# Small imaging satellite with folding solar wings

**Who needs it and why**
- Mission integrators, who fit one satellite at a time to a customer's launch and ground network.
- Their customers want their own pictures of chosen places.

**Targets**
- Pictures: 1.5 m detail in visible light from 500 km, in a strip at least 6.5 km wide.
- Aiming: swing 30° to a new target in 45 s, about any axis.
- Power: at least 380 W in full sun when new; 28 V supply; 120 W of load, also through 35 minutes of shadow per orbit.
- Mass: at most 55 kg.
- Folded size: at most 700 mm wide, 900 mm deep and 750 mm high, with everything that sticks out.

**Launch**
- Stands on a 15 inch (381 mm) clamp band joint. Our half ends in a 408 mm flange with a 15° ramp.
- Centre of mass within 10 mm of the joint's axis; no resonance under 35 Hz.
- Random vibration of 0.04 g²/Hz, 20 to 2,000 Hz, for 60 s.
- Nothing aboard may be powered before separation, in the dark or in sunlight.

**In orbit**
- Vacuum, -40 to 70 °C.
- The wings open once, and the satellite reports it. No single electrical fault may keep them shut.

**At the integrator's site**
- Opening can be tested and the wings refolded by hand.
- A wing can be exchanged without opening the body.

**Making it**
- 30 a year. Middle-priced for a satellite: cost matters, but comes after working the first time.
- The maker is a precision machine shop with a clean assembly room. It can't lay up carbon, and its lathe can't take a 400 mm part.

# The design

**Power sets the wings**

Sunlight brings 1,361 W/m², and gallium arsenide cells of a 30% grade turn it into 408 W/m² of power. So 380 W needs 0.93 m² of cells. A body face of 440 x 520 mm gives 93 W at most. One panel of 650 x 544 mm on each side carries 0.26 m² of cells; two of them, with a small fixed panel on the front, give 241 W. Two panels a side give 4 x 106 + 29 = 453 W, so each wing folds once. A string has 18 cells in series, about 43 V, which leaves room above the 28 V bus. In shadow the load takes 120 x 35/60 = 70 Wh from a battery of 25.9 V x 20 Ah = 518 Wh.

A wing panel has two 0.3 mm aluminium skins on a 12 mm honeycomb core. Its stiffness is 70,000 x 0.3 x 12.3²/2 = 1.6 million N mm. A solid plate as stiff would be 6.5 mm thick and weigh 6.2 kg; skins and core weigh 0.8 kg. Carbon skins would grow less under the cells, but we can't lay them up. Instead 0.15 mm of silicone under each cell takes the difference: 45 mm x 18 ppm x 60 K = 0.05 mm at a large cell's corner.

**A long telescope lying down**

With 7 µm pixels, 1.5 m from 500 km needs a focal length of 2.33 m. A lens that long doesn't fit in 900 mm, so I fold the light between two mirrors. A 280 mm primary resolves 1.22 x 0.55 µm x 500 km/0.28 m = 1.2 m.

The mirrors stand 539 mm apart, and an error in that distance grows about 11.5 times at the focus. An aluminium tube would shift the focus by 539 x 23 ppm x 11.5 = 0.14 mm per kelvin, against a depth of focus of ±0.08 mm. I buy a carbon tube that grows less than 0.5 ppm/K and stand it on six titanium blades, 1.5 mm thick, which bend as the bulkhead grows. The tube touches neither walls nor rear frame. A focusing stage with ±2 mm of travel takes out the rest.

Standing on its tail, the satellite would be 800 mm high. So it lies down, with the launcher ring under its deck. The ring sits 52 mm forward of the deck's middle, under the stowed centre of mass.

**A frame that 30 a year can pay for**

The bulkhead, rear frame and deck are milled from plate; 30 a year wouldn't repay casting tools. The bulkhead carries both mirrors and all four root hinges. Four 16 mm square bars join it to the rear frame. Side and top walls are 11 mm sandwich, screwed on, so the inside stays reachable. The deck is 7075, pocketed to a 2 mm floor, but solid over the ring and under the 40 W transmitter. Wall screws stand closer together beside the ring, where launch loads enter. The ring is too large for our lathe, so it's sawn from tube and milled all over.

**Opening once, and staying open**

Motors in the hinges could follow the sun, but they need drivers and moving supply lines, and the whole satellite can turn anyway. Torsion springs do the single opening. At the root, 1.8 mm wire with 10.25 coils of 18 mm mean diameter gives 190,000 x 1.8⁴/(64 x 18 x 10.25) = 169 N mm/rad. With 110° of wind left when open, two springs still push with 0.65 N m. The fold springs, of 1.3 mm wire, leave 0.18 N m. Against them, two lock pins drag with about 2 x 6 N x 0.15 x 13.5 mm = 0.024 N m. The stiffness of a cold harness has to be measured.

I size the hinges for a latching shock of 42 N m on a root line and 24 on a fold line. A root hinge takes half, and its stop bears 21 N m/20 mm = 1.05 kN. On the rebound a lock pin could see 21/13.5 = 1.6 kN, so the 4 mm pins are hardened stainless. Leaves are milled from 7075. The hinges of a line stand 352 mm apart. A panel 60 K off the body changes that by 0.49 mm, so each root bearing floats 0.25 mm either way. The fold hinges float 0.3 mm.

The left wing is the right one turned half round about the sun line, so they share their hinges and panels, but for the place of the test lug.

**Holding the wings through launch**

Explosive bolts would shock the mirrors and couldn't be fired again on site. I use two 2 mm cords a wing, drawn to 650 N by disc springs, and cut by hot knives. Conical bushes nest the two panels and a seat on the wall. The cords pull at mid-width, which leaves 325 mm free toward the fold; two rubber pads near that end stand 2 mm proud, so the cords press the panel onto them. The fold axis lies 9 mm ahead of the panels' faces, which leaves 18 mm between the folded faces.

Each seat has two knives. Two release boards each fire one knife in every seat, so either board frees both wings. Battery, fixed panel and each wing have their own pole in two separation switches, whose plungers stand out of the ring's parting face. The wings lie cells to cells, so little sunlight reaches them.

**Turning to the target**

Open panels of about 2.0 and 1.7 kg, centred 0.60 and 1.29 m out, give 7.1 kg m²; with the body I take 10. Turning 30° in 45 s then needs 4 x 10 x 0.52/45² = 0.010 N m. Each of three reaction wheels has a motor rated at 0.02 N m. The swing needs 0.23 N m s at its fastest; a flywheel of 6.4e-4 kg m² stores 0.40 at 6,000 rpm.

**Wiring, assembly and service**

Cells, mirrors, wheel motors, bearings, radios, sensors, battery and camera are bought. The harness runs along each hinge axis for a stretch, so opening only twists it. It ends in screwed plugs outside the side walls.

The telescope is built on the bulkhead and collimated, then the rear frame goes on. Camera, trackers and fixed panel follow, then the loaded deck and top wall. The harness goes in through the open sides before the side walls close them. The wings come last, on M5 screws reached from outside. To refold, pliers pull the eight lock pins, and four fresh cords go in.

**Check against the brief**

The model that follows doesn't have the spare release board's own supply, the separate wall plugs for its leads or the stronger disc springs yet. They must be in it before release.

- Detail: the optics reach 1.2 m; the camera needs pixels of 7 µm or less. To be tested. Strip: met with a detector 36 mm long, 36 mm/2.35 m x 500 km = 7.7 km against 6.5. The camera's order must still name its pixels and this length.
- Aiming: met on the sums above; settling time is to be tested.
- Power: not shown yet for hot cells. Cool ones give about 430 W, once the area under their tabs and the drop in the blocking diodes are taken off. At 70 °C they give some 9% less. Cells of a 28.5% grade would then give about 372 W, which just misses. So the cells are of a 30% grade, which costs more: 430 x 0.91 = 391 W. That is only 3% over 380 W, so the drop in the harness must be worked out and a panel's output measured hot. Shadow takes 14% of the battery.
- Mass: 43 kg is the budget, but adding up the pieces gives about 48.5. Under 55 either way; to be weighed.
- Folded size: met, about 612 x 800 x 670 mm against 700 x 900 x 750.
- Launcher joint: met, with a 408 mm flange and its 15° ramp.
- Centre of mass: about 2 mm off the axis by estimate; to be weighed.
- Resonance: about 44 Hz by estimate; to be tested.
- Vibration: to be tested, and my main worry. The body's own resonance may lie within the wings' range. I estimate a pull of 630 N at a seat against 650 N in the cord, and 8.8 mm of swing at the outer panel's tip against 11 mm of room. The 3% at the seat is less than such an estimate can be wrong by, so stronger disc springs must draw the cords harder; the cord holds 3.5 kN.
- Temperature: the floats and silicone allow for growth; to be tested. The heat balance of battery and electronics has still to be worked out.
- Vacuum: the honeycomb is perforated and the wheel bearings have vacuum grease; outgassing near the mirrors is to be tested.
- Dead before separation: to be tested, in the dark and in sunlight. The switches cut off battery, fixed panel and wings. Sunlight from a corner into the 17 mm gap between the folded cells could bring up to 0.017 x 0.85 m x 408 W/m² = 5.9 W a wing, so the lines of both wings pass the separation switches too. Their poles are rated at 6 A, and an open wing gives 4.7 A.
- No single electrical fault: missed. Boards and knives are doubled, but both boards draw on one power unit and one pole of the safety plug. All knives of a wing also share one wall plug, so the spare board's leads need another. The separation switches are in series, so one that sticks leaves the satellite dead. Two in series keep the launcher safe; whether a second pair may be wired parallel to them is still to be asked of the integrator. The spare release board must get a small battery of its own, with its own pole of the safety plug and its own two separation switches, and start on its own timer without the computer, so that it frees the wings even then. This costs some mass and room. Still to be worked out are cells that give four knives 60 W in the cold after months of waiting, places for them and for two more switches over the ring, and a way to switch the satellite on at the bench without the timer opening the wings.
- Report of opening: met, by a contact on each hinge line.
- Refolding and wing exchange: met. A refold uses up four cords.
- Opening test: met. Each outer panel has a lug for the cable that bears the wing's weight, on the edge that is uppermost in the test. The left one sits 50 mm farther out than the right one, clear of the string's lead that comes out near that corner.
- Cost: not costed; the bought units must be quoted and the milling hours added up first.

One more weak spot: a fold that latches while the inner panel still swings takes more than 24 N m. How much must be worked out for the worst order of latching, and the fold's stops and pins sized for it; the opening test then checks the sum.

design.py (build123d, millimetres) builds the pieces and their assembly, and ends with product, the parts list, where each made piece names the folder of its shop programs. Its other words: bodies: what moves as one, the first standing still; joins: how the copies of a body hold; joints: a tree, each at 0 in the pose drawn; flexible: thin and springy; stops: copies that meet at the end of a range; followers: pushed along until they touch; springs: their two ends; cables: drawn only; order: each copy with the way it comes from, and how far; show: about six seconds of the product at work; stands: false if it is held, hung or bolted down; mounted: what a wall, door or bench holds; bends: pressed aside as the other moves; yearly: how many are made in a year; spec: the ratings, loads, sizes and flows of such a product; drives: what moves each axis. Part 1 of 4:

FILE: design.py
"""Imaging microsatellite with two spring-opened solar wings, drawn with both wings open and locked."""

import math
from collections import defaultdict

from build123d import *


# ---------------------------------------------------------------- sizes

PITCH = {2: 0.4, 3: 0.5, 4: 0.7, 5: 0.8, 6: 1, 8: 1.25, 10: 1.5, 18: 1, 56: 1}
CLEAR = {2: 2.2, 3: 3.4, 4: 4.5, 5: 5.5, 6: 6.5}
BOND = 0.05  # play of a bonded seat between machined pieces
POTTING = 0.6  # play where a piece is potted in a cut hole
LEAD_IN = 0.3

# Sandwich panels
SKIN, CORE = 0.5, 10
PANEL_T = CORE + 2 * SKIN
SOLAR_SKIN, WING_CORE = 0.3, 12
FILM = 0.1  # under the cells and round the edges: half polyimide, half its adhesive
TAPE_LAP, TAPE_NOTCH = 5, 16  # of the edge tape, on the back skin
WING_T, FIXED_T = (FILM + core + 2 * SOLAR_SKIN for core in (WING_CORE, CORE))
INSERT_D = 12
PANEL_W, PANEL_H = 650, 544
ROOT_EDGE, FOLD_GAP = 276, 40
OUTER_EDGE = ROOT_EDGE + PANEL_W + FOLD_GAP
HINGE_Z = 176
LEAF_IN, LEAF_PITCH, LEAF_T, LEAF_SHOULDER = 14, 28, 3, 11
BEAM_W, BEAM_H, SKIN_RELIEF = 40, 56, 0.5  # buried hinge insert, and how far it stands out of the skins' edge
HOLD_Z = 228
BUSH_D, BUSH_FLANGE, BUSH_BORE = 44, 48, 26
CUP_D, CUP_DEPTH, CONE_PLAY, BUSH_BACK = 32, 3, 0.2, 14
TIE_D, TIE_SOCKET, TIE_POTTED = 2, 4, 16
BUSH_FLOOR, TENSIONER_BORE, TENSIONER_THREAD, TENSIONER_END = -3, 8.2, -17, -28
DISC_IN, DISC_OUT, DISC_T, DISCS, DISCS_FITTED = 8.2, 23, 0.8, 5, 7.5  # 7.75 free; on a whole tie the nut draws them down to 5, which gives 650 N
LUG_W, LUG_H, LUG_T, LUG_PROUD = 100, 45, 3, 11

# Cells and the strips that join them into strings of eighteen
CELL_T, CELL_GAP = 0.5, 1
LARGE, SMALL, WIDE = (80, 40, 4), (53, 31, 3), (100, 40, 11)  # width, height, corner cropped for the bypass diode
TAB_W, TAB_LAP = 11, 2
COLUMN = [PANEL_W / 2 + (LARGE[0] + CELL_GAP) * (k - 3.5) for k in range(8)]
SMALL_COLUMN = [80.5 + (SMALL[0] + CELL_GAP) * k for k in range(4)]
ROW, SMALL_ROW = LARGE[1] + CELL_GAP, SMALL[1] + CELL_GAP
FIELD_TOP, MIDDLE_TOP, CORNER_TOP, SMALL_TOP = 260, 196, -220, -164
STRIP_W, PAD_D, PAD_PITCH = 5, 8, 32
BAR = CELL_GAP + STRIP_W / 2  # from a string's end to the middle of its strip
HALF_BAR, HALF_SMALL_BAR = 39, 25
LEAD_HOLE, FILM_HOLE = 4, 2  # the film overhangs the metal round each lead, which is potted in silicone
SADDLE_IN, HARNESS_LIFT, FOLD_HARNESS_Z, ROOT_HARNESS_Z = 25, 4, 100, -60  # where the harness is tied down beside each hinge line

# Fixed panel
FIXED_W, FIXED_H, FIXED_Y = 330, 296, -27
FIXED_COLUMN, FIXED_TOP = 103, 116
FIXED_SCREWS = [(i * 158, k * 141) for i in (-1, 0, 1) for k in (-1, 0, 1) if i or k]

# Hinges, each about its own shaft
SHAFT_D = 6
KNUCKLE_R, LUG_THICK = 12, 5
COIL_R, SLEEVE_D, LEG_HOLE = 9, 14.5, 2.5
PRELOAD = 110  # degrees left in each torsion spring when the wing is open
FOLD_X, FOLD_Y = ROOT_EDGE + PANEL_W + FOLD_GAP / 2, -9  # so far ahead of the cells that the folded outer panel's tip rings clear of the root fork at launch
FOLD_HALF, FOLD_LEAF, FOLD_WALL, FOLD_HEEL = 21, 24, 13, 7
FOLD_TRACK, FOLD_INNER, FOLD_TRACK_R = 15, 11, 17
FOLD_WIRE, FOLD_COILS, FOLD_COIL_PITCH, FOLD_COIL_FOOT = 1.3, 10, 1.6, -9.2
FOLD_LEG_Z, FOLD_LEG_DEPTH = FOLD_COIL_FOOT + FOLD_COILS * FOLD_COIL_PITCH, 5.5
FOLD_BUSH_D, WAVE_GAP = 8, 0.7
FOLD_FLOAT = 0.3  # the eye floats each way, as the outer panel gets hotter and colder than the inner one
FOLD_NUT_D, FOLD_NUT_H = 14, 13
ROOT_X, ROOT_Y = 254, 6
ROOT_HALF, ROOT_LEAF, ROOT_WALL, ROOT_STOP = 26, 35, 14, -13
ROOT_TRACK, ROOT_EYE_UNDER, ROOT_TRACK_R = 20, 8, 17.5
NOSE_CHAMFER = 7  # on the stop, where the tip of the folded outer panel passes
ROOT_WIRE, ROOT_COILS, ROOT_COIL_PITCH, ROOT_COIL_FOOT = 1.8, 10.25, 2.2, -17.5
FOOT_T, FOOT_PITCH = 8, 32
GE6_OUTER, GE6_RING, GE6_WIDE, GE6_BALL, GE6_FACE = 14, 4, 6, 10, 8  # spherical plain bearing GE6 C, ISO 12240-1
GE6_Z, GE6_FLOAT = 11.5, 0.25  # the outer ring floats each way, as the panel gets hotter and colder than the bus
RING_NUT_D, RING_NUT_NOSE, RING_NUT_H, RING_NUT_THREAD = 18, 1.9, 6, 4.5
RING_NUT_Z = GE6_Z + GE6_RING / 2 + GE6_FLOAT
LOCK_R, LOCK_D, LOCK_IN, LOCK_LIFT, LOCK_TOWER = 13.5, 4, 3.5, 4.5, 12
LOCK_HOLE = 4.15  # reamed; with the play of guide and shaft, the locked wing gives 0.7 degrees
LOCK_FLOOR, LOCK_COLLAR, LOCK_FITTED, LOCK_CAP = 6, 1.5, 10, 8  # upward from the track
LOCK_TOP = LOCK_FLOOR + LOCK_COLLAR + LOCK_FITTED + LOCK_CAP
LOCK_WIRE, LOCK_COIL, LOCK_COILS, LOCK_FREE = 0.5, 6, 5, 15
LOCK_ROOM, FINE_PITCH, CAP_RELIEF = 7, 1, 1.6
POST_H, POST_SPIGOT, POST_THREAD, STUD_H, STUD_THREAD = 7, 3, 6, 4.8, 5.2  # contact posts
BLADE_T, BLADE_R, BLADE_OFF, BLADE_LONG, BLADE_TAB, BLADE_Z = 0.5, 1, 5.5, 26, 6, (1.8, 5.8)
FOLD_BLADE_AT, FOLD_STUD_AT = (-7, 17), (16.5, 9.6)
ROOT_BLADE_AT, ROOT_STUD_X, ROOT_STUD_Z = (-6, -18.7), 18, -2.8

# Bus
BUS_W, BUS_H, BUS_Y = 440, 520, 25  # the frame, without its walls
BUS_DEPTH = 652
BUS_MID_Y = BUS_Y + BUS_DEPTH / 2
SIDE_X, TOP_Z = BUS_W / 2 + PANEL_T, BUS_H / 2 + PANEL_T
RIM, BULKHEAD_T, WEB_T, RIB_T, RIB_W, REAR_T, REAR_WEB = 16, 24, 6, 16, 8, 16, 3
POCKET_R, WINDOW_R = 8.5, 4.5
CORNERS = [(i * (BUS_W - RIM) / 2, k * (BUS_H - RIM) / 2) for i in (-1, 1) for k in (-1, 1)]
LONGERON_L = BUS_DEPTH - BULKHEAD_T - REAR_T
CORNER_GRIP = 10.5
TOP_STATIONS, END_STATIONS = (-252, -92, 92, 252), (-100, 100)  # wall screws
SIDE_STATIONS, DECK_STATIONS = (-240, -140, -110, -80, -50, 50, 80, 110, 240), (*TOP_STATIONS, -122, 12)  # closer beside the launcher ring, where the launch loads enter
SIDE_END_STATIONS = (-105, -35, 35, 105)
END_LINES = ((BULKHEAD_T - BUS_DEPTH) / 2, (BUS_DEPTH - REAR_T) / 2)
SIDE_SCREWS = [(s, k * (BUS_H - RIM) / 2) for s in SIDE_STATIONS for k in (-1, 1)] + [(e, s) for e in END_LINES for s in SIDE_END_STATIONS]
TOP_SCREWS, DECK_SCREWS = ([(k * (BUS_W - RIM) / 2, s) for s in stations for k in (-1, 1)] + [(s, e) for e in END_LINES for s in END_STATIONS] for stations in (TOP_STATIONS, DECK_STATIONS))
RING_H, RING_OUT, RING_IN, RING_PCD, RING_GRIP = 20, 396, 364, 381, 10  # 15 inch launcher interface
RING_LIP, RING_LIP_T, RING_RAMP = 408, 3, 15  # the flange that the clamp band grips
RING_RAMP_TOP = RING_LIP_T + (RING_LIP - RING_OUT) / 2 * math.tan(math.radians(RING_RAMP))
RING_AT = (0, -52)  # on the deck, under the stowed satellite's centre of mass
SWITCH_ANGLES, SWITCH_TRAVEL, SWITCH_PIN, SWITCH_THREAD, SWITCH_H = (0, 157.5), 3, 6, 10, 36  # the plungers stand their travel out of the ring's face
SWITCH_STROKE = SWITCH_TRAVEL + 1  # with overtravel, so that the clamp band never bottoms a plunger
MID = SWITCH_TRAVEL + RING_H + TOP_Z
GRID, GRID_RIB, DECK_FLOOR, SMALLEST_BAY = 72, 10, 2, 900
WINDOWS = [
    [(-147, -240), (-50, -240), (-50, -160), (-147, -160)],
    [(-25, -162), (-25, -182), (3, -206), (58, -162)],
    [(131, -223), (145, -209), (172, -240), (131, -240)],
    [(173, -76), (173, -112), (200, -160), (200, -76)],
    [(50, 158), (138, 158), (82, 198), (50, 175)],
    [(-132, 162), (-25, 162), (-25, 240), (-132, 240)],
    [(167, -19), (200, -19), (200, 17), (167, 17)],
]
DIMPLES = [(131, 26 + 47 * k) for k in range(3)] + [(198, 54 + 47 * k) for k in (-6, 0, 1, 2)]
DIMPLE_W, DIMPLE_H, DIMPLE_DEPTH = 22, 40, 2
SLANTED_DIMPLE, SLANTED_SIZE, SLANTED_ANGLE = (174, 147), (20, 12), 30

# Sockets in the side walls, screwed to the back of the bulkhead's rim
BREAK_Z, BREAK_W, BREAK_L, BREAK_SCREW, PLUG_SCREW, PLUG_H = 110, 12, 36, 23.5, 14.5, 12
BREAK_Y = BUS_Y + BULKHEAD_T + BREAK_W / 2 + 2

# Hold-down seats
SEAT_Y = ROOT_Y + ROOT_EDGE + PANEL_W / 2 - ROOT_X
SEAT_H = ROOT_X + ROOT_Y - BUSH_BACK - SIDE_X
SEAT_L, SEAT_W, SEAT_EARS, SEAT_EAR_T, SEAT_BORE = 44, 40, 76, 4, 10
SEAT_SCREWS = [(i * 30, k * 15) for i in (-1, 1) for k in (-1, 1)]
KNIFE_Z, KNIFE_D, KNIFE_SCREW, KNIFE_FLANGE = 10, 6, -7.5, 3
ANCHOR_Z, ANCHOR_D, ANCHOR_L, ANCHOR_THREAD = 4.5, 4, 30, 7
PLUNGER_AT, PLUNGER_L, PLUNGER_STROKE = (14, 14), 12, 2
TIE_TIP = ROOT_X + ROOT_Y - 2 * FOLD_Y - SIDE_X - KNIFE_Z - 1.2

# Snubbers, under the fold hinges' inserts of the stowed inner panel
SNUBBER_Y = SEAT_Y + PANEL_W / 2 - LEAF_IN
SNUBBER_PROUD = 2  # the ties bend the panel's edge so far over them
SNUBBER_FLATS, SNUBBER_STUD, SNUBBER_RECESS, SNUBBER_PAD_D, SNUBBER_PAD_T = 19, 9, 1, 16, 5
SNUBBER_FLOOR = ROOT_X + ROOT_Y - WING_T - SIDE_X + SNUBBER_PROUD - SNUBBER_PAD_T

# Fittings on the bus face, (x, z) about its middle
TRACKERS = [((176, 196), 30), ((110, -194), -38)]  # place, and the way it leans
TRACKER_TILT, WEDGE_W, WEDGE_H, WEDGE_EAR = 58, 60, 33, 4
WEDGE_SCREWS = [(x, k * 20) for x in (-32, 27) for k in (-1, 1)]
TRACKER_SCREWS = [(i * 25, k * 25) for i in (-1, 1) for k in (-1, 1)]
TRACKER_L, BAFFLE_D, COVER_H, COVER_WALL = 90, 58, 10, 2.5
COVER_RING, COVER_RING_Z = 1.5, -4  # O-ring in the cover's skirt
SUN_AT, SUN_REACH, SUN_BRACKET, SUN_SIZE, SUN_SCREW = (-182, -233), 67, (40, 52), (80, 64, 27), 20
SUN_FEET = [(-11, 8), (11, 8)]
WHIP_H, WHIP_ANGLE, WHIP_POST, WHIP_L = 45, -58, 22, 152
STUD_OUT, JACK_L = 4.5, 5  # an antenna's thread beyond what it stands on, and the coaxial jack on its end
BACK_FIXED = {  # screwed on from inside: place, and the screws about it
    "Navigation antenna": ((-178, 229), [(-16, 0), (16, 0)]),
    "Telemetry antenna": ((30, 232), [(-14, 0), (14, 0)]),
    "Magnetometer": ((5, 179), [(0, -13), (0, 13)]),
    "Gyro": ((152, -103), [(0, -16), (0, 16)]),
    "Safety plug": ((184, -190), [(0, -13), (0, 13)]),
    "Whip mount": ((185, -48), [(-11, 17), (11, -17)]),
}
CABLE_HOLES = {7: ("Navigation antenna", "Telemetry antenna", "Magnetometer", "Gyro"), 12: ("Safety plug",)}  # between their two screws

# Telescope
PRIMARY_D, PRIMARY_T, PRIMARY_BORE, SECONDARY_D, SECONDARY_T = 280, 30, 64, 76, 12
PRIMARY_R, SECONDARY_R = 1450, 538  # 539 apart, they focus at a focal length of 2.35 m
FOCUS_Z, FOCUS_TRAVEL, CAMERA_BORE, CAMERA_ROOM = 11, 2, 44, 20  # the detector, ahead of the bus face
BARREL_R, BARREL_T, BARREL_SPAN, BARREL_GAP, BARREL_BOND = 155, 1.5, (2, 636), 2.5, 0.15  # lengths count from the bulkhead's ribs
FLEXURES, FLEXURE_W, FLEXURE_T, FLEXURE_X, FLEXURE_BASE, FLEXURE_PAD = 6, 34, 1.5, (139, 152), 5, (40, 64)
FLEXURE_DOWEL, FLEXURE_ROOT, DOWEL_D, DOWEL_L = (144.5, 0), 1, 3, 10
FLEXURE_SCREWS, DOWEL_HOLE = [(FLEXURE_DOWEL[0], k * 11) for k in (-1, 1)], DOWEL_D - 0.02
FLEXURE_RING, HUB_BOSS_R, APERTURE_LIP = (138, 154), 55, 5
HUB_PILOT, HUB_BORE, HUB_PCD, HUB_FLANGE, HUB_GRIP = 56, 48, 84, 6, 6
MIRROR_SEAT, MIRROR_BED, MIRROR_LAND = 16, 1, 4
RETAINER_D, RETAINER_Z, RETAINER_NOSE, MIRROR_RING = 56, 40, 1.2, 2  # the nose leaves the O-ring four fifths of its cord
TUBE_WALL, BAFFLE_OUT, BAFFLE_Z, BAFFLE_L, BAFFLE_SEAT = 1, 60, 48, 280, 10  # baffle and hood hide the earth from all of a detector 36 long
HOOD_D, HOOD_Z, HOOD_L = 110, 11, 90
SPIDER_Z, SPIDER_T, SPIDER_HUB, VANE_W, VANE_FOOT = 605, 16, 64, 5, (50, 4)
SHIM_T, CELL_FOOT, CELL_SPIGOT, SECONDARY_SEAT, SECONDARY_BED, SECONDARY_PCD, CELL_GRIP = 1, 54, 16, 14, 1.5, 40, 4

# Equipment: length, width, height of the case, and its screws
EAR_T, SOCKET_H = 3, 6
CASES = {
    "Battery": ((270, 110, 72), [(i * 2 * GRID, k * 40) for i in (-1, 1) for k in (-1, 1)]),
    "Power control unit": ((120, 130, 44), [(i * 44, k * GRID) for i in (-1, 1) for k in (-1, 1)]),
    "Computer": ((62, 130, 44), [(i * 20, k * GRID) for i in (-1, 1) for k in (-1, 1)]),
    "Transceiver": ((96, 90, 30), [(i * 55, k * 35) for i in (-1, 1) for k in (-1, 1)]),
    "Transmitter": ((96, 86, 52), [(i * 55, k * GRID / 2) for i in (-1, 1) for k in (-1, 1)]),
    "Camera": ((136, 96, 32), [(i * 75, k * 25) for i in (-1, 1) for k in (-1, 1)]),
}
SIDE_SOCKETS = {"Battery": (66, 56), "Camera": (-35, 16)}  # along the front wall, and above the seat
SOCKET_ROW, SOCKET_PITCH = 18, 8
ON_DECK = {"Battery": (0, 3 * GRID), "Power control unit": (66, -2 * GRID), "Computer": (165, -2 * GRID), "Transmitter": (-135, 1.5 * GRID)}
UNDER_TOP = {"Transceiver": (120, -30)}
TORQUER_L, TORQUER_D, TORQUER_AXIS = 200, 16, 12
TORQUER_SCREWS = [(i * GRID, k * 13) for i in (-1, 1) for k in (-1, 1)]
TORQUER_X_AT, TORQUER_Y_AT, TORQUER_Z_AT = (0, -262), (-178, -2 * GRID), (-182, 0)
PRIME_AT, SPARE_AT = (-66, -2 * GRID), (-110, -40)  # the two release units: on the deck, and under the top wall
TRAY_SIZE, TRAY_WALL, TRAY_BOARD_Z, LID_T = (120, 130, 26), 3, 8, 1.5
TRAY_SCREWS = CASES["Power control unit"][1]
LID_SCREWS = [(i * 55, k * 60) for i in (-1, 1) for k in (-1, 1)]
BOARD_T, RELEASE_BOARD, RELEASE_PLUG_Y = 1.6, (100, 96), 40
RELEASE_KNIVES, RELEASE_INPUTS = (-31.5, -10.5, 10.5, 31.5), {"supply": -36, "knife rail": -20, "contacts": 12, "computer": 34}  # plugs along its two edges
RELEASE_SCREWS = [(i * 44, k * 28) for i in (-1, 1) for k in (-1, 1)]
DIODE_BOARD, DIODE_SCREWS, BOARD_POST_H = (80, 52), [(i * 35, k * 21) for i in (-1, 1) for k in (-1, 1)], 5
TERMINAL_IN, TERMINAL_PITCH, LOOP_TERMINALS = 5, 4.2, 19.5  # soldered, in rows along the diode board's edges

# Reaction wheels
WHEEL_D, WHEEL_PCD, WHEEL_BASE_T, WHEEL_FLANGE, WHEEL_ROOM, WHEEL_H = 124, 112, 4, 2, 101, 59
STATOR_Z, STATOR_H, STATOR_IN, STATOR_OUT, MAGNET_OUT = 15, 10, 30, 71, 80
FLYWHEEL_D, FLYWHEEL_WEB_Z, BEARING_Z = 96, 27, 30
CLIP_GROOVE, CLIP_GROOVE_W, CLIP_T = 23, 1.1, 1  # circlip DIN 472, 22 x 1
B708_IN, B708_OUT, B708_W, B708_SHOULDER, SPACER_BORE, SPACER_L, PRELOAD_GAP = 8, 22, 7, 5.5, 18.5, 7, 0.6
PRELOAD_IN, PRELOAD_OUT, PRELOAD_T, PRELOAD_DISCS = 8.2, 15.8, 0.25, 2  # ball bearing disc springs, nested; 0.8 high when free
WHEEL_WASHER, WHEEL_WASHER_T = 16, 0.8
TRIM_PCD, TRIM_DEPTH = 88, 6
STAND_H, STAND_T, STAND_FOOT, STAND_SCREW = 66, 10, 70, 20
HEEL_W, HEEL_H, HEEL_REACH, HEEL_SCREW = 16, 16, 25, 18  # behind a stand, from the middle of its plate
WHEEL_Z_AT, WHEEL_X_AT, WHEEL_Y_AT = (0, GRID), (-2 * GRID, 0), (138, 0)

# On the top wall, (x, y) about its middle
DATA_AT, DATA_SIZE = (0, -170), (104, 138, 41)
DATA_SCREWS = [(i * 35, k * 45) for i in (-1, 1) for k in (-1, 1)]
ROD_AT, ROD_L = (78, -122), 105
BLANKET = (396, 600, 10)
FIN_T, FIN_FOOT, FIN_FROM, FIN_TO, FIN_LOW, FIN_HIGH = 1.5, (-9, 18), -282, 60, 12, 30

# ---------------------------------------------------------------- features

LOW, HIGH = (Align.CENTER, Align.CENTER, Align.MIN), (Align.CENTER, Align.CENTER, Align.MAX)
X, Y, Z = Vector(1, 0, 0), Vector(0, 1, 0), Vector(0, 0, 1)


def block(xs, ys, zs, mode=Mode.ADD):
    """A box between two x, two y and two z."""
    with Locations((min(xs), min(ys), min(zs))):
        Box(*(abs(b - a) for a, b in (xs, ys, zs)), align=Align.MIN, mode=mode)


def peg(d, zs, spots=((0, 0),), mode=Mode.ADD):
    """Upright cylinders between two z."""
    with Locations(*[(x, y, min(zs)) for x, y in spots]):
        Cylinder(d / 2, abs(zs[1] - zs[0]), align=LOW, mode=mode)


def hexagon(flats, zs, mode=Mode.ADD):
    with BuildSketch(Plane.XY.offset(min(zs))) as outline:
        RegularPolygon(flats / 2, 6, major_radius=False)
    extrude(outline.sketch, abs(zs[1] - zs[0]), mode=mode)


def drill(spots, out, d, depth):
    """Holes from points on a face that looks toward out."""
    with Locations(*[Plane(Vector(spot), z_dir=out).location for spot in spots]):
        Cylinder(d / 2, depth, align=HIGH, mode=Mode.SUBTRACT)


def tap(spots, out, d, depth):
    """Blind threads, drilled three pitches deeper."""
    drill(spots, out, d, depth)
    drill(spots, out, d - PITCH[d], depth + 3 * PITCH[d])


def level(spots, z):
    return [(x, y, z) for x, y in spots]


def around(spots, centre, angle=0):
    """A pattern turned by an angle and set on a centre."""
    return [tuple(Vector(spot).rotate(Axis.Z, angle) + Vector(centre))[:2] for spot in spots]


def circle_of(count, d, start=0):
    return [around([(d / 2, 0)], (0, 0), start + 360 * k / count)[0] for k in range(count)]


def near(vertices, *spots):
    return [min(vertices, key=lambda v: math.dist((v.X, v.Y), spot)) for spot in spots]


def half_section(*corners):
    """What a turned piece is revolved from: corners (diameter, z), or (diameter, z, chamfer)."""
    points, outline = [Vector(c[0] / 2, c[1]) for c in corners], []
    for k, (point, corner) in enumerate(zip(points, corners)):
        sides = (points[k - 1], points[(k + 1) % len(points)])
        outline += [point + (side - point).normalized() * corner[2] for side in sides] if len(corner) > 2 else [point]
    with BuildSketch(Plane.XZ) as section:
        Polygon(*outline, align=None)
    return section.sketch


def ring(inside, outside, zs):
    with BuildPart() as piece:
        peg(outside, zs)
        peg(inside, zs, mode=Mode.SUBTRACT)
    return piece.part


def sheet_with(width, height, holes, centre=(0, 0), notches=()):
    """The outline of a skin or core: holes {diameter: spots}, notches (x, y, width, height)."""
    with BuildSketch() as outline:
        with Locations(centre):
            Rectangle(width, height)
        for d, spots in holes.items():
            with Locations(*spots):
                Circle(d / 2, mode=Mode.SUBTRACT)
        for x, y, w, h in notches:
            with Locations((x, y)):
                Rectangle(w, h, mode=Mode.SUBTRACT)
    return outline.sketch


def flat(outline, thickness):
    with BuildPart() as piece:
        extrude(outline, thickness)
    return piece.part


# ---------------------------------------------------------------- wing panels: x along the span, y up, z toward the sun

HOLD_DOWNS = [(PANEL_W / 2, k * HOLD_Z) for k in (-1, 1)]
TOP_BAR, NINE_BAR, TEN_BAR = FIELD_TOP + BAR, FIELD_TOP - 9 * ROW + CELL_GAP - BAR, FIELD_TOP - 10 * ROW + CELL_GAP - BAR
HINGE_BARS = (FIELD_TOP - LARGE[1] - BAR, FIELD_TOP - 3 * ROW + BAR)
CORNER_BARS = (CORNER_TOP + BAR, CORNER_TOP - LARGE[1] - BAR)
MIDDLE_BARS = (MIDDLE_TOP + BAR, MIDDLE_TOP - 9 * ROW + CELL_GAP - BAR)
SMALL_BARS = [SMALL_TOP + BAR] + [SMALL_TOP - n * SMALL_ROW + CELL_GAP - BAR for n in (1, 3)]
ARCH_BAR, PATCH_X = SMALL_TOP - SMALL_ROW + BAR, COLUMN[3] - HALF_BAR + STRIP_W / 2


def across(spots):
    """The same spots in the other half of a panel."""
    return [(PANEL_W - x, y) for x, y in spots]


# where the two leads of each string go through to the back
SHARED_LEADS = [(COLUMN[2], TOP_BAR), (PATCH_X, TOP_BAR), (SMALL_COLUMN[0], SMALL_BARS[0])]
ROOT_SIDE_LEADS = [(COLUMN[0], CORNER_BARS[1]), (COLUMN[1], TEN_BAR)]
INNER_LEADS = ROOT_SIDE_LEADS + SHARED_LEADS + across(SHARED_LEADS + ROOT_SIDE_LEADS)
OUTER_LEADS = ROOT_SIDE_LEADS + SHARED_LEADS + across(SHARED_LEADS) + [(COLUMN[6], NINE_BAR), (COLUMN[7], NINE_BAR)]
LEAF_SCREWS = [(LEAF_IN, k * HINGE_Z + i * LEAF_PITCH / 2) for k in (-1, 1) for i in (-1, 1)]
FIXED_LEADS = [(k * FIXED_COLUMN, y) for k in (-1, 0, 1) for y in (FIXED_TOP, FIXED_TOP - 6 * ROW + CELL_GAP)]


def wing_skin(edges, screws, leads, thickness, lead_hole):
    """A skin, or the film that insulates the cells and strips from the front one."""
    reliefs = [(x, k * HINGE_Z, 2 * SKIN_RELIEF, BEAM_H) for x in edges for k in (-1, 1)]
    return flat(sheet_with(PANEL_W, PANEL_H, {BUSH_D + POTTING: HOLD_DOWNS, CLEAR[4]: screws, lead_hole: leads}, (PANEL_W / 2, 0), reliefs), thickness)


def wing_core(edges, leads):
    notches = [(x, k * HINGE_Z, 2 * BEAM_W + POTTING, BEAM_H + POTTING) for x in edges for k in (-1, 1)]
    return flat(sheet_with(PANEL_W, PANEL_H, {BUSH_D + POTTING: HOLD_DOWNS, LEAD_HOLE: leads}, (PANEL_W / 2, 0), notches), WING_CORE)


def make_inner_skin(thickness=SOLAR_SKIN, lead_hole=LEAD_HOLE):
    return wing_skin((0, PANEL_W), LEAF_SCREWS + across(LEAF_SCREWS), INNER_LEADS, thickness, lead_hole)


def make_outer_skin(thickness=SOLAR_SKIN, lead_hole=LEAD_HOLE):
    return wing_skin((0,), LEAF_SCREWS, OUTER_LEADS, thickness, lead_hole)


def make_inner_film():
    return make_inner_skin(FILM, FILM_HOLE)


def make_outer_film():
    return make_outer_skin(FILM, FILM_HOLE)


def make_inner_core():
    return wing_core((0, PANEL_W), INNER_LEADS)


def make_outer_core():
    return wing_core((0,), OUTER_LEADS)


def make_fixed_skin(thickness=SOLAR_SKIN, lead_hole=LEAD_HOLE):
    return flat(sheet_with(FIXED_W, FIXED_H, {CLEAR[4]: FIXED_SCREWS, lead_hole: FIXED_LEADS}), thickness)


def make_fixed_film():
    return make_fixed_skin(FILM, FILM_HOLE)


def make_fixed_core():
    return flat(sheet_with(FIXED_W, FIXED_H, {INSERT_D + POTTING: FIXED_SCREWS, LEAD_HOLE: FIXED_LEADS}), CORE)


def edge_tape(width, height, thickness, centre=(0, 0), gaps=(), lap_gaps=()):
    """Wound round a solar panel's cut edges and folded onto its back, which is z = 0; the core vents through its perforations"""
    outside = (width + 2 * FILM, height + 2 * FILM)
    with BuildPart() as tape:
        extrude(sheet_with(*outside, {}, centre, [(*centre, width, height), *gaps]), thickness)
        extrude(sheet_with(*outside, {}, centre, [(*centre, width - 2 * TAPE_LAP, height - 2 * TAPE_LAP), *gaps, *lap_gaps]), -FILM)
    return tape.part


def wing_tape(edges, lap_gaps=()):
    return edge_tape(PANEL_W, PANEL_H, WING_T, (PANEL_W / 2, 0), [(x, k * HINGE_Z, BEAM_W, BEAM_H) for x in edges for k in (-1, 1)], lap_gaps)


def make_inner_tape():
    return wing_tape((0, PANEL_W))


def make_outer_tape():
    """Its lap leaves the offload lug's seat free, on the right wing and on the left."""
    seat_h = 2 * (LUG_H - LUG_PROUD) + POTTING
    return wing_tape((0,), [(0, PANEL_H / 2, 2 * LUG_W + POTTING, seat_h), (LUG_W, -PANEL_H / 2, LUG_W + POTTING, seat_h)])


def make_fixed_tape():
    """Its lap leaves the stand-offs' seats free."""
    return edge_tape(FIXED_W, FIXED_H, FIXED_T, lap_gaps=[(*spot, TAPE_NOTCH, TAPE_NOTCH) for spot in FIXED_SCREWS])


def make_hinge_insert():
    """Takes the two screws of a leaf. The bonding jig holds the milled ends of an edge's two inserts in line, and the leaves' shoulders butt on them"""
    with BuildPart() as insert:
        with BuildSketch():
            Rectangle(BEAM_W, BEAM_H, align=(Align.MIN, Align.CENTER))
            with Locations((BEAM_W - 12, 0)):
                RectangleRounded(14, BEAM_H - 10, 4.5, mode=Mode.SUBTRACT)
        extrude(amount=WING_CORE)
        drill([(LEAF_IN, k * LEAF_PITCH / 2, WING_CORE) for k in (-1, 1)], Z, 4, WING_CORE)
    return insert.part


def make_inner_bush():
    """Open bush with a cup at each end: one nests on the seat, the other takes the outer bush."""
    back, front = -BUSH_BACK, -FOLD_Y
    with BuildPart() as bush:
        revolve(half_section((CUP_D, back), (BUSH_D, back, 0.5), (BUSH_D, 0), (BUSH_FLANGE, 0), (BUSH_FLANGE, 2), (38, 2), (38, front), (CUP_D, front),
                             (BUSH_BORE, front - CUP_DEPTH), (BUSH_BORE, back + CUP_DEPTH)), Axis.Z)
    return bush.part


def make_outer_bush():
    """Capped bush with a cone; the tensioner slides in its hub."""
    front, cone = -FOLD_Y, CUP_DEPTH - CONE_PLAY
    with BuildPart() as bush:
        revolve(half_section((TENSIONER_BORE, -WING_T), (BUSH_D, -WING_T, 0.5), (BUSH_D, 0), (BUSH_FLANGE, 0), (BUSH_FLANGE, 2), (38, 2), (38, front), (BUSH_BORE + 2 * cone, front),
                             (BUSH_BORE, front + cone), (23, front + cone), (23, BUSH_FLOOR), (TENSIONER_BORE, BUSH_FLOOR)), Axis.Z)
    return bush.part


def make_tensioner():
    """M8 stud that the disc springs pull outward; a driver in its slot keeps the tie from twisting, and its head keeps it in the bush after the cut"""
    with BuildPart() as stud:
        revolve(half_section((0, TENSIONER_END), (8, TENSIONER_END, 0.8), (8, BUSH_FLOOR), (14, BUSH_FLOOR), (14, 0, 0.5), (TIE_SOCKET, 0, 0.5), (TIE_SOCKET, -TIE_POTTED), (0, -TIE_POTTED)), Axis.Z)
        block((-5, 5), (-0.75, 0.75), (TENSIONER_END, TENSIONER_END + 1.5), Mode.SUBTRACT)
    return stud.part


def make_disc_springs():
    """Stacked in series, and drawn as one"""
    rise, land = DISCS_FITTED / DISCS, 0.8
    outside, inside = [], []
    for k in range(DISCS + 1):
        rim = [k * rise + side * DISC_T for side in (-1, 1)]
        rim = [min(max(z, 0), DISCS_FITTED) for z in rim]
        outside += [(DISC_IN + land, k * rise)] if k % 2 else [(DISC_OUT, z) for z in rim]
        inside += [(DISC_IN, z) for z in rim] if k % 2 else [(DISC_OUT - land, k * rise)]
    with BuildPart() as stack:
        revolve(half_section(*outside, *inside[::-1]), Axis.Z)
    return stack.part


def make_tie():
    """The part of the cord that stays with the wing once the knife has cut it; its frayed end is potted in the tensioner"""
    with BuildPart() as tie:
        peg(TIE_D, (0, TIE_TIP))
        peg(TIE_SOCKET - 2 * BOND, (-TIE_POTTED, 0))
    return tie.part


def make_offload_lug():
    """Takes the cable that carries the wing's weight in the opening test."""
    with BuildPart() as lug:
        with BuildSketch():
            RectangleRounded(LUG_W, LUG_H, 2)
            with Locations(*[(k * 40, (LUG_H - LUG_PROUD) / 2) for k in (-1, 1)]):
                Circle(2.5, mode=Mode.SUBTRACT)
        extrude(amount=LUG_T)
    return lug.part


def tabs_and_diodes(cell, count):
    width, height, crop = cell
    with BuildSketch() as metal:
        for k in range(count):
            top = -k * (height + CELL_GAP)
            with Locations(*[(i * width * 0.3, top + CELL_GAP) for i in (-1, 0, 1)]):
                Rectangle(TAB_W, CELL_GAP + TAB_LAP, align=(Align.CENTER, Align.MAX))
            Polygon((-width / 2, top - height), (crop - width / 2, top - height), (-width / 2, top - height + crop), align=None)
        with Locations(*[(i * width * 0.3, top - height - CELL_GAP) for i in (-1, 0, 1)]):
            Rectangle(TAB_W, CELL_GAP + TAB_LAP, align=(Align.CENTER, Align.MIN))
    return metal.sketch


def make_cells(cell, count):
    """A welded column of cells under cover glass, hanging from its minus end at y = 0."""
    with BuildPart() as cells:
        with BuildSketch():
            with Locations(*[(0, -k * (cell[1] + CELL_GAP)) for k in range(count)]):
                Rectangle(*cell[:2], align=(Align.CENTER, Align.MAX))
            add(tabs_and_diodes(cell, count), mode=Mode.SUBTRACT)
        extrude(amount=CELL_T)
    return cells.part


def make_interconnects(cell, count):
    """The silver tabs and bypass diodes that come welded to a column; the tabs' relief loops are drawn flat"""
    return flat(tabs_and_diodes(cell, count), CELL_T)


def strip(*runs):
    """Silvered copper along square-cornered runs of points; the upright runs are bonded down at round pads."""
    with BuildPart() as piece:
        with BuildSketch():
            for run in runs:
                for (x0, y0), (x1, y1) in zip(run, run[1:]):
                    with Locations(((x0 + x1) / 2, (y0 + y1) / 2)):
                        Rectangle(abs(x1 - x0) + STRIP_W, abs(y1 - y0) + STRIP_W)
                        if pads := round(abs(y1 - y0) / PAD_PITCH):
                            with GridLocations(0, PAD_PITCH, 1, pads):
                                Circle(PAD_D / 2)
        extrude(amount=CELL_T)
    return piece.part


def bar(first, last, y, half=HALF_BAR):
    """A run along the ends of the columns from first to last."""
    return [(first - half + STRIP_W / 2, y), (last + half - STRIP_W / 2, y)]


def make_end_bar():
    return strip(bar(0, 0, 0))


def make_small_end_bar():
    return strip(bar(0, 0, 0, HALF_SMALL_BAR))


def make_top_link():
    return strip(bar(COLUMN[0], COLUMN[1], TOP_BAR))


def make_small_link():
    return strip(bar(SMALL_COLUMN[1], SMALL_COLUMN[2], 0, HALF_SMALL_BAR))


def make_hinge_jumper():
    return strip(*[bar(COLUMN[0], COLUMN[0], y) for y in HINGE_BARS], [(COLUMN[0], y) for y in HINGE_BARS])


def make_corner_jumper():
    ends = (NINE_BAR, CORNER_BARS[0])
    return strip(*[bar(COLUMN[0], COLUMN[0], y) for y in ends], [(COLUMN[0], y) for y in ends])


def make_hinge_loop():
    upper, lower = (bar(COLUMN[0], COLUMN[0], y) for y in HINGE_BARS)
    return strip(upper + lower[::-1])


def make_corner_step():
    upper, lower = (bar(COLUMN[0], COLUMN[0], y) for y in (NINE_BAR, CORNER_BARS[0]))
    return strip(upper + [(upper[1][0], TEN_BAR), (COLUMN[0], TEN_BAR), (COLUMN[0], CORNER_BARS[0])], lower)


def make_step_link():
    upper, lower = bar(COLUMN[2], COLUMN[2], NINE_BAR), bar(COLUMN[3], COLUMN[3], MIDDLE_BARS[1])
    return strip(upper + [(upper[1][0], MIDDLE_BARS[1]), lower[1]])


def make_patch_lead():
    upper, lower = (bar(COLUMN[3], COLUMN[3], y) for y in (TOP_BAR, MIDDLE_BARS[0]))
    return strip(upper[::-1] + lower)


def make_drop_link():
    upper, lower = (bar(SMALL_COLUMN[k], SMALL_COLUMN[k], SMALL_BARS[k + 1], HALF_SMALL_BAR) for k in (0, 1))
    return strip(upper + [(upper[1][0], SMALL_BARS[2]), lower[1]])


def make_arch_link():
    """Joins the two groups of small cells over the lower bush."""
    start = bar(SMALL_COLUMN[3], SMALL_COLUMN[3], ARCH_BAR, HALF_SMALL_BAR)[0]
    half = [(start[0], SMALL_BARS[0]), start]
    return strip(half + across(half)[::-1])


def make_tip_lead():
    run = bar(COLUMN[7], COLUMN[7], NINE_BAR)
    return strip(run, [(COLUMN[7] - 6, NINE_BAR), (COLUMN[7] - 6, SMALL_BARS[1])])


def board(size, screws):
    with BuildPart() as piece:
        with BuildSketch():
            Rectangle(*size)
            with Locations(*screws):
                Circle(1.6, mode=Mode.SUBTRACT)
        extrude(amount=BOARD_T)
    return piece.part


def make_diode_board():
    """One blocking diode for each of a panel's five strings"""
    return board(DIODE_BOARD, DIODE_SCREWS)


def make_board_post():
    """Bare, and bonded to the back skin with conductive epoxy: it earths the panel through the board"""
    with BuildPart() as post:
        revolve(half_section((3, 0), (19, 0), (19, 1), (6, 1), (6, BOARD_POST_H), (3, BOARD_POST_H)), Axis.Z)
    return post.part


def make_harness_saddle():
    """Bonded to the back skin; its tie grips the harness, which runs along x"""
    with BuildPart() as saddle:
        Box(16, 16, 1, align=LOW)
        with Locations((0, 0, HARNESS_LIFT)):
            Cylinder(3.7, 4, rotation=(0, 90, 0))
            Cylinder(2.5, 4, rotation=(0, 90, 0), mode=Mode.SUBTRACT)
    return saddle.part


# ---------------------------------------------------------------- hinges: z along the shaft, x toward the wing tip, y toward the back

FOLD_EDGE, FOLD_FRONT, FOLD_BACK = FOLD_GAP / 2, -FOLD_Y - LEAF_T, LEAF_SHOULDER - FOLD_Y
ROOT_PANEL, ROOT_BACK = ROOT_EDGE - ROOT_X, LEAF_SHOULDER - ROOT_Y
ROOT_SIDE, ROOT_FACE = SIDE_X - ROOT_X, BUS_Y - ROOT_Y
ROOT_LEG_Z = ROOT_COIL_FOOT + ROOT_COILS * ROOT_COIL_PITCH
FOLD_LEG, ROOT_LEGS = FOLD_WALL + FOLD_LEG_DEPTH - 0.5, (ROOT_TRACK_R - 0.5, ROOT_PANEL - 0.5)
FOOT_SCREWS = [(ROOT_SIDE + FOOT_T, ROOT_FACE + BULKHEAD_T / 2, k * FOOT_PITCH / 2) for k in (-1, 1)]


def lock_tower(track, lug_top):
    """Guide and spring room of a lock pin, on a fork's upper lug."""
    top = [(0, LOCK_R, track + LOCK_TOP)]
    peg(LOCK_TOWER, (lug_top, track + LOCK_TOP), [(0, LOCK_R)])
    drill(top, Z, LOCK_D, LOCK_TOP)
    drill(top, Z, LOCK_ROOM, LOCK_TOP - LOCK_FLOOR)
    drill(top, Z, 8, LOCK_CAP + 2)


def make_fold_fork():
    """Leaf of the inner panel: two outer lugs, whose heels are the stop."""
    inner, heel = FOLD_HALF - LUG_THICK, LOCK_R + LOCK_TOWER / 2 + 0.5
    with BuildPart() as fork:
        with BuildSketch() as outline:
            Circle(KNUCKLE_R)
            Polygon((-FOLD_EDGE - FOLD_LEAF, FOLD_FRONT), (FOLD_HEEL, FOLD_FRONT), (FOLD_HEEL, heel), (-FOLD_EDGE, FOLD_BACK),
                    (-FOLD_EDGE, -FOLD_Y), (-FOLD_EDGE - FOLD_LEAF, -FOLD_Y), align=None)
            fillet(near(outline.vertices(), (-KNUCKLE_R, FOLD_FRONT), (FOLD_HEEL, 10)), 4.2)
        extrude(amount=FOLD_HALF, both=True)
        block((-FOLD_WALL, FOLD_EDGE), (-heel, heel), (-inner, inner), Mode.SUBTRACT)
        block((-FOLD_TRACK_R - 0.5, 0), (-heel, heel), (FOLD_INNER - 2, inner), Mode.SUBTRACT)
        lock_tower(FOLD_TRACK, FOLD_HALF)
        drill([(0, 0, FOLD_HALF)], Z, SHAFT_D, 2 * FOLD_HALF)
        drill([(-FOLD_EDGE - LEAF_IN, FOLD_FRONT, k * LEAF_PITCH / 2) for k in (-1, 1)], -Y, CLEAR[4], LEAF_T)
        drill([(-FOLD_WALL, COIL_R - (LEG_HOLE - FOLD_WIRE) / 2, FOLD_LEG_Z)], X, LEG_HOLE, FOLD_LEG_DEPTH)
        drill([(*FOLD_BLADE_AT, -FOLD_HALF)], -Z, POST_SPIGOT, LUG_THICK)
    return fork.part


def make_fold_eye():
    """Leaf of the outer panel: two bushed lugs, the upper one the lock pin's track."""
    tip = FOLD_EDGE + FOLD_LEAF
    with BuildPart() as eye:
        with BuildSketch() as outline:
            Circle(KNUCKLE_R)
            Polygon((FOLD_HEEL, FOLD_FRONT), (tip, FOLD_FRONT), (tip, -FOLD_Y), (FOLD_EDGE, -FOLD_Y), (FOLD_EDGE, FOLD_BACK), (FOLD_HEEL, FOLD_BACK), align=None)
            fillet(near(outline.vertices(), (KNUCKLE_R, FOLD_FRONT), (FOLD_HEEL, 10)), 4.2)
        extrude(amount=FOLD_HALF, both=True)
        block((-FOLD_EDGE, FOLD_WALL), (-FOLD_EDGE, FOLD_EDGE), (-FOLD_INNER, FOLD_INNER), Mode.SUBTRACT)
        with BuildSketch(Plane.XY.offset(FOLD_TRACK), Plane.XY.offset(-FOLD_HALF)) as room:
            Polygon((-FOLD_EDGE, -FOLD_EDGE), (FOLD_WALL, -FOLD_EDGE), (FOLD_WALL, KNUCKLE_R), (FOLD_HEEL, KNUCKLE_R), (FOLD_HEEL, FOLD_EDGE), (-FOLD_EDGE, FOLD_EDGE), align=None)
            fillet(near(room.vertices(), (FOLD_WALL, KNUCKLE_R)), 4.2)
        extrude(amount=FOLD_HALF - FOLD_TRACK, mode=Mode.SUBTRACT)
        with BuildSketch(Plane.XY.offset(FOLD_INNER)) as track:
            Circle(FOLD_TRACK_R)
            Polygon((0, FOLD_FRONT), (tip, FOLD_FRONT), (tip, -FOLD_Y), (FOLD_EDGE, -FOLD_Y), (FOLD_EDGE, FOLD_BACK), (FOLD_HEEL, FOLD_BACK), (0, FOLD_TRACK_R), align=None)
            fillet(near(track.vertices(), (FOLD_TRACK_R, FOLD_FRONT), (0, FOLD_TRACK_R)), 4.2)
        extrude(amount=FOLD_TRACK - FOLD_INNER)
        drill([(0, 0, FOLD_TRACK)], Z, FOLD_BUSH_D, 2 * FOLD_TRACK)
        drill([(0, LOCK_R, FOLD_TRACK)], Z, LOCK_HOLE, FOLD_TRACK - FOLD_INNER)
        drill([(FOLD_EDGE + LEAF_IN, FOLD_FRONT, k * LEAF_PITCH / 2) for k in (-1, 1)], -Y, CLEAR[4], LEAF_T)
        drill([(FOLD_WALL, COIL_R - (LEG_HOLE - FOLD_WIRE) / 2, FOLD_COIL_FOOT)], -X, LEG_HOLE, FOLD_LEG_DEPTH)
        drill([(*FOLD_STUD_AT, -FOLD_HALF)], -Z, POST_SPIGOT, 4)
    return eye.part

def make_fold_bush():
    """Greased bronze bush, whose flange is caught between the lugs"""
    d, bore, flange = FOLD_BUSH_D + 0.035, SHAFT_D, FOLD_HALF - LUG_THICK - FOLD_TRACK - FOLD_FLOAT
    with BuildPart() as bush:
        revolve(half_section((bore, -3.8), (d, -3.8, LEAD_IN), (d, 0), (13, 0), (13, flange), (bore, flange, LEAD_IN)), Axis.Z)
    return bush.part


def make_fold_sleeve():
    """Keeps the spring's coils off the shaft"""
    return ring(SHAFT_D + 0.2, SLEEVE_D, (0.2 - FOLD_INNER, FOLD_INNER - 0.2))


def make_fold_shaft():
    """Slotted head below; the nut seats on the shoulder, over a wave washer"""
    d, head, shoulder = SHAFT_D - 0.06, -FOLD_HALF - 2.5, FOLD_HALF + WAVE_GAP
    with BuildPart() as shaft:
        revolve(half_section((0, head), (10, head, LEAD_IN), (10, -FOLD_HALF), (d, -FOLD_HALF), (d, shoulder, LEAD_IN), (3, shoulder), (3, shoulder + 1.5), (4, shoulder + 1.5),
                             (4, shoulder + 9, 0.5), (0, shoulder + 9)), Axis.Z)
        block((-6, 6), (-0.75, 0.75), (head, head + 1.2), Mode.SUBTRACT)
    return shaft.part


def make_fold_nut():
    """The bright round nut on the knuckle, set with thread lock."""
    with BuildPart() as nut:
        revolve(half_section((4, 0), (FOLD_NUT_D, 0, LEAD_IN), (FOLD_NUT_D, FOLD_NUT_H, 0.8), (4, FOLD_NUT_H)), Axis.Z)
        block((-8, 8), (-1, 1), (FOLD_NUT_H - 2, FOLD_NUT_H), Mode.SUBTRACT)
    return nut.part


def torsion_spring(wire, coils, pitch, legs):
    """Right-hand coils about z that start at +x, with a straight leg at each end."""
    with BuildPart() as spring:
        with BuildLine() as path:
            coil = Helix(pitch, coils * pitch, COIL_R)
            Line(coil @ 0 - Y * legs[0], coil @ 0)
            Line(coil @ 1, coil @ 1 + Y.rotate(Axis.Z, 360 * coils) * legs[1])
        with BuildSketch(Plane(coil @ 0 - Y * legs[0], z_dir=Y)):
            Circle(wire / 2)
        sweep(path=path.line, is_frenet=True)
    return spring.part


def make_fold_spring():
    return torsion_spring(FOLD_WIRE, FOLD_COILS, FOLD_COIL_PITCH, (FOLD_LEG, FOLD_LEG))


def make_root_spring():
    return torsion_spring(ROOT_WIRE, ROOT_COILS, ROOT_COIL_PITCH, ROOT_LEGS)


def make_root_fork():
    """Female leaf, on the inner panel; the front of its wall is the stop."""
    inner, tip, face = ROOT_HALF - LUG_THICK, ROOT_PANEL + ROOT_LEAF, -ROOT_Y - LEAF_T
    crown = [(11, ROOT_BACK), (5.5, 20.5), (-6, 20.5)]
    with BuildPart() as fork:
        with BuildSketch() as outline:
            Polygon((-KNUCKLE_R, ROOT_STOP), (ROOT_PANEL, ROOT_STOP), (ROOT_PANEL + 7, face), (tip, face), (tip, -ROOT_Y), (ROOT_PANEL, -ROOT_Y), (ROOT_PANEL, ROOT_BACK),
                    *crown, (-KNUCKLE_R, 2), align=None)
            fillet(near(outline.vertices(), (-KNUCKLE_R, ROOT_STOP)), KNUCKLE_R)
            fillet(near(outline.vertices(), (ROOT_PANEL + 7, face), *crown), 6)
        extrude(amount=ROOT_HALF, both=True)
        block((-ROOT_PANEL, ROOT_WALL), (-30, 30), (-inner, inner), Mode.SUBTRACT)
        block((0, ROOT_TRACK_R + 0.5), (-30, 30), (ROOT_EYE_UNDER - 1, inner), Mode.SUBTRACT)
        lock_tower(ROOT_TRACK, ROOT_HALF)
        drill([(0, 0, ROOT_HALF)], Z, GE6_FACE, LUG_THICK)
        drill([(0, 0, -ROOT_HALF)], -Z, SHAFT_D, LUG_THICK)
        drill([(ROOT_PANEL + LEAF_IN, face, k * LEAF_PITCH / 2) for k in (-1, 1)], -Y, CLEAR[4], LEAF_T)
        drill([(ROOT_WALL, (LEG_HOLE - ROOT_WIRE) / 2 - COIL_R, ROOT_LEG_Z)], -X, LEG_HOLE, ROOT_PANEL - ROOT_WALL + 1)
        drill([(ROOT_STUD_X, ROOT_STOP, ROOT_STUD_Z)], -Y, POST_SPIGOT, 4)
    return fork.part


def make_root_eye():
    """Male leaf, on the bulkhead: foot with a locating shoulder, web for the spring's leg, eye with track and stop nose."""
    foot, end, nose = ROOT_SIDE + FOOT_T, ROOT_FACE + BULKHEAD_T, -22
    with BuildPart() as eye:
        with BuildSketch(Plane.XY.offset(ROOT_EYE_UNDER)) as plate:
            Circle(ROOT_TRACK_R)
            Polygon((ROOT_SIDE, ROOT_TRACK_R), (ROOT_SIDE, 0), (-8, nose), (ROOT_PANEL, nose), (ROOT_PANEL, ROOT_STOP), (0, ROOT_STOP), (0, ROOT_TRACK_R), align=None)
            fillet(near(plate.vertices(), (12, ROOT_STOP)), 2.7)
            chamfer(near(plate.vertices(), (ROOT_PANEL, nose)), NOSE_CHAMFER)
        extrude(amount=ROOT_TRACK - ROOT_EYE_UNDER)
        with BuildSketch() as web:
            Polygon((ROOT_SIDE, 12), (-6, 12), (-6, ROOT_TRACK_R), (foot, ROOT_TRACK_R), (foot, end), (ROOT_SIDE, end), align=None)
            fillet(near(web.vertices(), (foot, ROOT_TRACK_R)), 4.2)
        extrude(amount=ROOT_TRACK, both=True)
        block((ROOT_SIDE, foot), (ROOT_FACE - 3, end), (-ROOT_HALF, ROOT_HALF))
        block((ROOT_SIDE - 4, ROOT_SIDE), (ROOT_FACE - 3, ROOT_FACE), (-ROOT_HALF, ROOT_HALF))
        top = [(0, 0, ROOT_TRACK)]
        drill(top, Z, 11.5, ROOT_TRACK - ROOT_EYE_UNDER)
        drill(top, Z, GE6_OUTER, ROOT_TRACK - GE6_Z + GE6_RING / 2 + GE6_FLOAT)
        drill(top, Z, RING_NUT_D - FINE_PITCH, ROOT_TRACK - RING_NUT_Z)
        drill(top, Z, RING_NUT_D, RING_NUT_THREAD)
        drill([(0, LOCK_R, ROOT_TRACK)], Z, LOCK_HOLE, LOCK_IN + 2.5)
        drill(FOOT_SCREWS, X, CLEAR[5], FOOT_T)
        drill([((LEG_HOLE - ROOT_WIRE) / 2 - COIL_R, 12, ROOT_COIL_FOOT)], -Y, LEG_HOLE, 10)
        drill([(*ROOT_BLADE_AT, ROOT_EYE_UNDER)], -Z, POST_SPIGOT, 4)
    return eye.part


def make_bearing_ball():
    with BuildPart() as ball:
        Sphere(GE6_BALL / 2)
        Cylinder(GE6_BALL, GE6_WIDE, mode=Mode.INTERSECT)
        Cylinder(SHAFT_D / 2, GE6_WIDE, mode=Mode.SUBTRACT)
    return ball.part


def make_bearing_race():
    with BuildPart() as race:
        Cylinder(GE6_OUTER / 2, GE6_RING)
        Sphere(GE6_BALL / 2 + 0.03, mode=Mode.SUBTRACT)
    return race.part


def make_ring_nut():
    """M18 x 1, set with thread lock; its nose seats on a step over the bearing's outer ring"""
    d, nose = RING_NUT_D, RING_NUT_D - 1.4
    with BuildPart() as nut:
        revolve(half_section((11, 0), (nose, 0), (nose, RING_NUT_NOSE), (d, RING_NUT_NOSE + 0.7), (d, RING_NUT_H, 0.5), (11, RING_NUT_H)), Axis.Z)
        block((-d, d), (-1, 1), (RING_NUT_H - 1.2, RING_NUT_H), Mode.SUBTRACT)
    return nut.part


def make_root_sleeve():
    """Arbor of the spring, clamped between the bearing and the lower lug"""
    foot, top, bore = LUG_THICK - ROOT_HALF, GE6_Z - GE6_WIDE / 2, SHAFT_D + 0.2
    with BuildPart() as sleeve:
        revolve(half_section((bore, foot), (SLEEVE_D, foot, 0.5), (SLEEVE_D, top - 2, 0.5), (GE6_FACE + 0.4, top - 2), (GE6_FACE + 0.4, top), (bore, top)), Axis.Z)
    return sleeve.part


SHAFT_SEAT, SHAFT_JOURNAL, SHAFT_SHOULDER, SHAFT_TOP, SHAFT_RELIEF = SHAFT_D - 0.02, GE6_FACE - 0.03, GE6_Z + GE6_WIDE / 2, ROOT_HALF + 3, -ROOT_HALF - 1
PIN_GUIDE, PIN_TIP, PIN_CONE, PIN_SHOULDER = LOCK_D - 0.04, 3, 1.3, LOCK_TOP - LOCK_CAP - LOCK_LIFT


def make_root_shaft(stock=0):
    """Hardened, with stock on the two diameters that are ground; its shoulder draws the bearing's ball down on the sleeve"""
    seat, journal, tip = SHAFT_SEAT + stock, SHAFT_JOURNAL + stock, -ROOT_HALF - 11
    with BuildPart() as shaft:
        revolve(half_section((0, tip), (SHAFT_SEAT, tip, 0.7), (SHAFT_SEAT, SHAFT_RELIEF), (4.6, SHAFT_RELIEF), (4.6, SHAFT_RELIEF + 2), (seat, SHAFT_RELIEF + 2, LEAD_IN + stock / 2),
                             (seat, SHAFT_SHOULDER), (journal, SHAFT_SHOULDER), (journal, SHAFT_TOP, LEAD_IN + stock / 2), (0, SHAFT_TOP)), Axis.Z)
        block((-5, 5), (-0.75, 0.75), (SHAFT_TOP - 1.5, SHAFT_TOP), Mode.SUBTRACT)
    return shaft.part


def make_lock_pin(stock=0):
    """Hardened and greased. From the track upward: cone tip, ground guide, collar, spring stem, and a tail that pliers pull for refolding"""
    guide, collar, tail = PIN_GUIDE + stock, LOCK_FLOOR + LOCK_COLLAR, LOCK_TOP + 6.5
    cone = PIN_CONE * (guide - PIN_TIP) / (PIN_GUIDE - PIN_TIP)
    with BuildPart() as pin:
        revolve(half_section((0, -LOCK_IN), (PIN_TIP, -LOCK_IN), (guide, cone - LOCK_IN), (guide, LOCK_FLOOR), (6.4, LOCK_FLOOR), (6.4, collar), (4.4, collar), (4.4, PIN_SHOULDER),
                             (3.2, PIN_SHOULDER), (3.2, tail, LEAD_IN), (0, tail)), Axis.Z)
    return pin.part


def make_lock_spring():
    return ring(LOCK_COIL - 2 * LOCK_WIRE, LOCK_COIL, (0, LOCK_FITTED))


def make_lock_cap():
    """M8 x 1 plug over the lock spring, set with thread lock"""
    with BuildPart() as cap:
        hexagon(10, (0, 2.5))
        revolve(half_section((0, -LOCK_CAP), (8, -LOCK_CAP, 0.7), (8, -CAP_RELIEF), (6.6, -CAP_RELIEF), (6.6, 0), (0, 0)), Axis.Z)
        peg(3.4, (-LOCK_CAP, 2.5), mode=Mode.SUBTRACT)
    return cap.part


def make_contact_post():
    spigot = POST_SPIGOT - 0.05
    with BuildPart() as post:
        revolve(half_section((0, -3), (spigot, -3, LEAD_IN), (spigot, 0), (6, 0), (6, POST_H), (0, POST_H)), Axis.Z)
        tap([(0, 0, POST_H)], Z, 2, POST_THREAD)
    return post.part


def make_contact_stud():
    with BuildPart() as stud:
        revolve(half_section((0, -STUD_THREAD), (2, -STUD_THREAD, 0.25), (2, -1), (1.5, -1), (1.5, 0), (4, 0), (4, STUD_H, LEAD_IN), (0, STUD_H)), Axis.Z)
    return stud.part


def make_contact_blade():
    """Bronze leaf on a bent-up tab, set by swinging it on its screw; the stud presses it 0.6 aside at full opening"""
    with BuildPart() as blade:
        with BuildSketch(Plane.YZ) as section:
            Polygon((-BLADE_TAB / 2, 0), (BLADE_OFF + BLADE_T, 0), (BLADE_OFF + BLADE_T, BLADE_Z[1]), (BLADE_OFF, BLADE_Z[1]), (BLADE_OFF, BLADE_T), (-BLADE_TAB / 2, BLADE_T), align=None)
            fillet(near(section.vertices(), (BLADE_OFF, BLADE_T)), BLADE_R)
            fillet(near(section.vertices(), (BLADE_OFF + BLADE_T, 0)), BLADE_R + BLADE_T)
        extrude(amount=BLADE_TAB / 2, both=True)
        block((0, BLADE_LONG), (BLADE_OFF, BLADE_OFF + BLADE_T), BLADE_Z)
        drill([(0, 0, BLADE_T)], Z, CLEAR[2], BLADE_T)
    return blade.part


# ---------------------------------------------------------------- hold-down seats: z away from the bus side


def make_seat():
    """The stowed wing nests on its cone; the tie runs down its bore between two knives, and the anchor pin is screwed through its eye from the side."""
    cone = CUP_DEPTH - CONE_PLAY
    with BuildPart() as seat:
        Box(SEAT_EARS, SEAT_W, SEAT_EAR_T, align=LOW)
        Box(SEAT_L, SEAT_W, SEAT_H, align=LOW)
        with Locations((0, 0, SEAT_H)):
            Cone(BUSH_BORE / 2 + cone, BUSH_BORE / 2, cone, align=LOW)
        peg(SEAT_BORE, (0, SEAT_H + cone), mode=Mode.SUBTRACT)
        drill(level(SEAT_SCREWS, SEAT_EAR_T), Z, CLEAR[4], SEAT_EAR_T)
        drill([(*PLUNGER_AT, SEAT_H)], Z, 5, SEAT_H)
        drill([(SEAT_L / 2, 0, KNIFE_Z)], X, KNIFE_D, SEAT_L)
        for i in (-1, 1):
            tap([(i * SEAT_L / 2, KNIFE_SCREW, KNIFE_Z)], X * i, 3, 7)
        drill([(0, SEAT_W / 2, ANCHOR_Z)], Y, ANCHOR_D, ANCHOR_L + 1)
        drill([(0, SEAT_W / 2, ANCHOR_Z)], Y, 3, SEAT_W)
    return seat.part
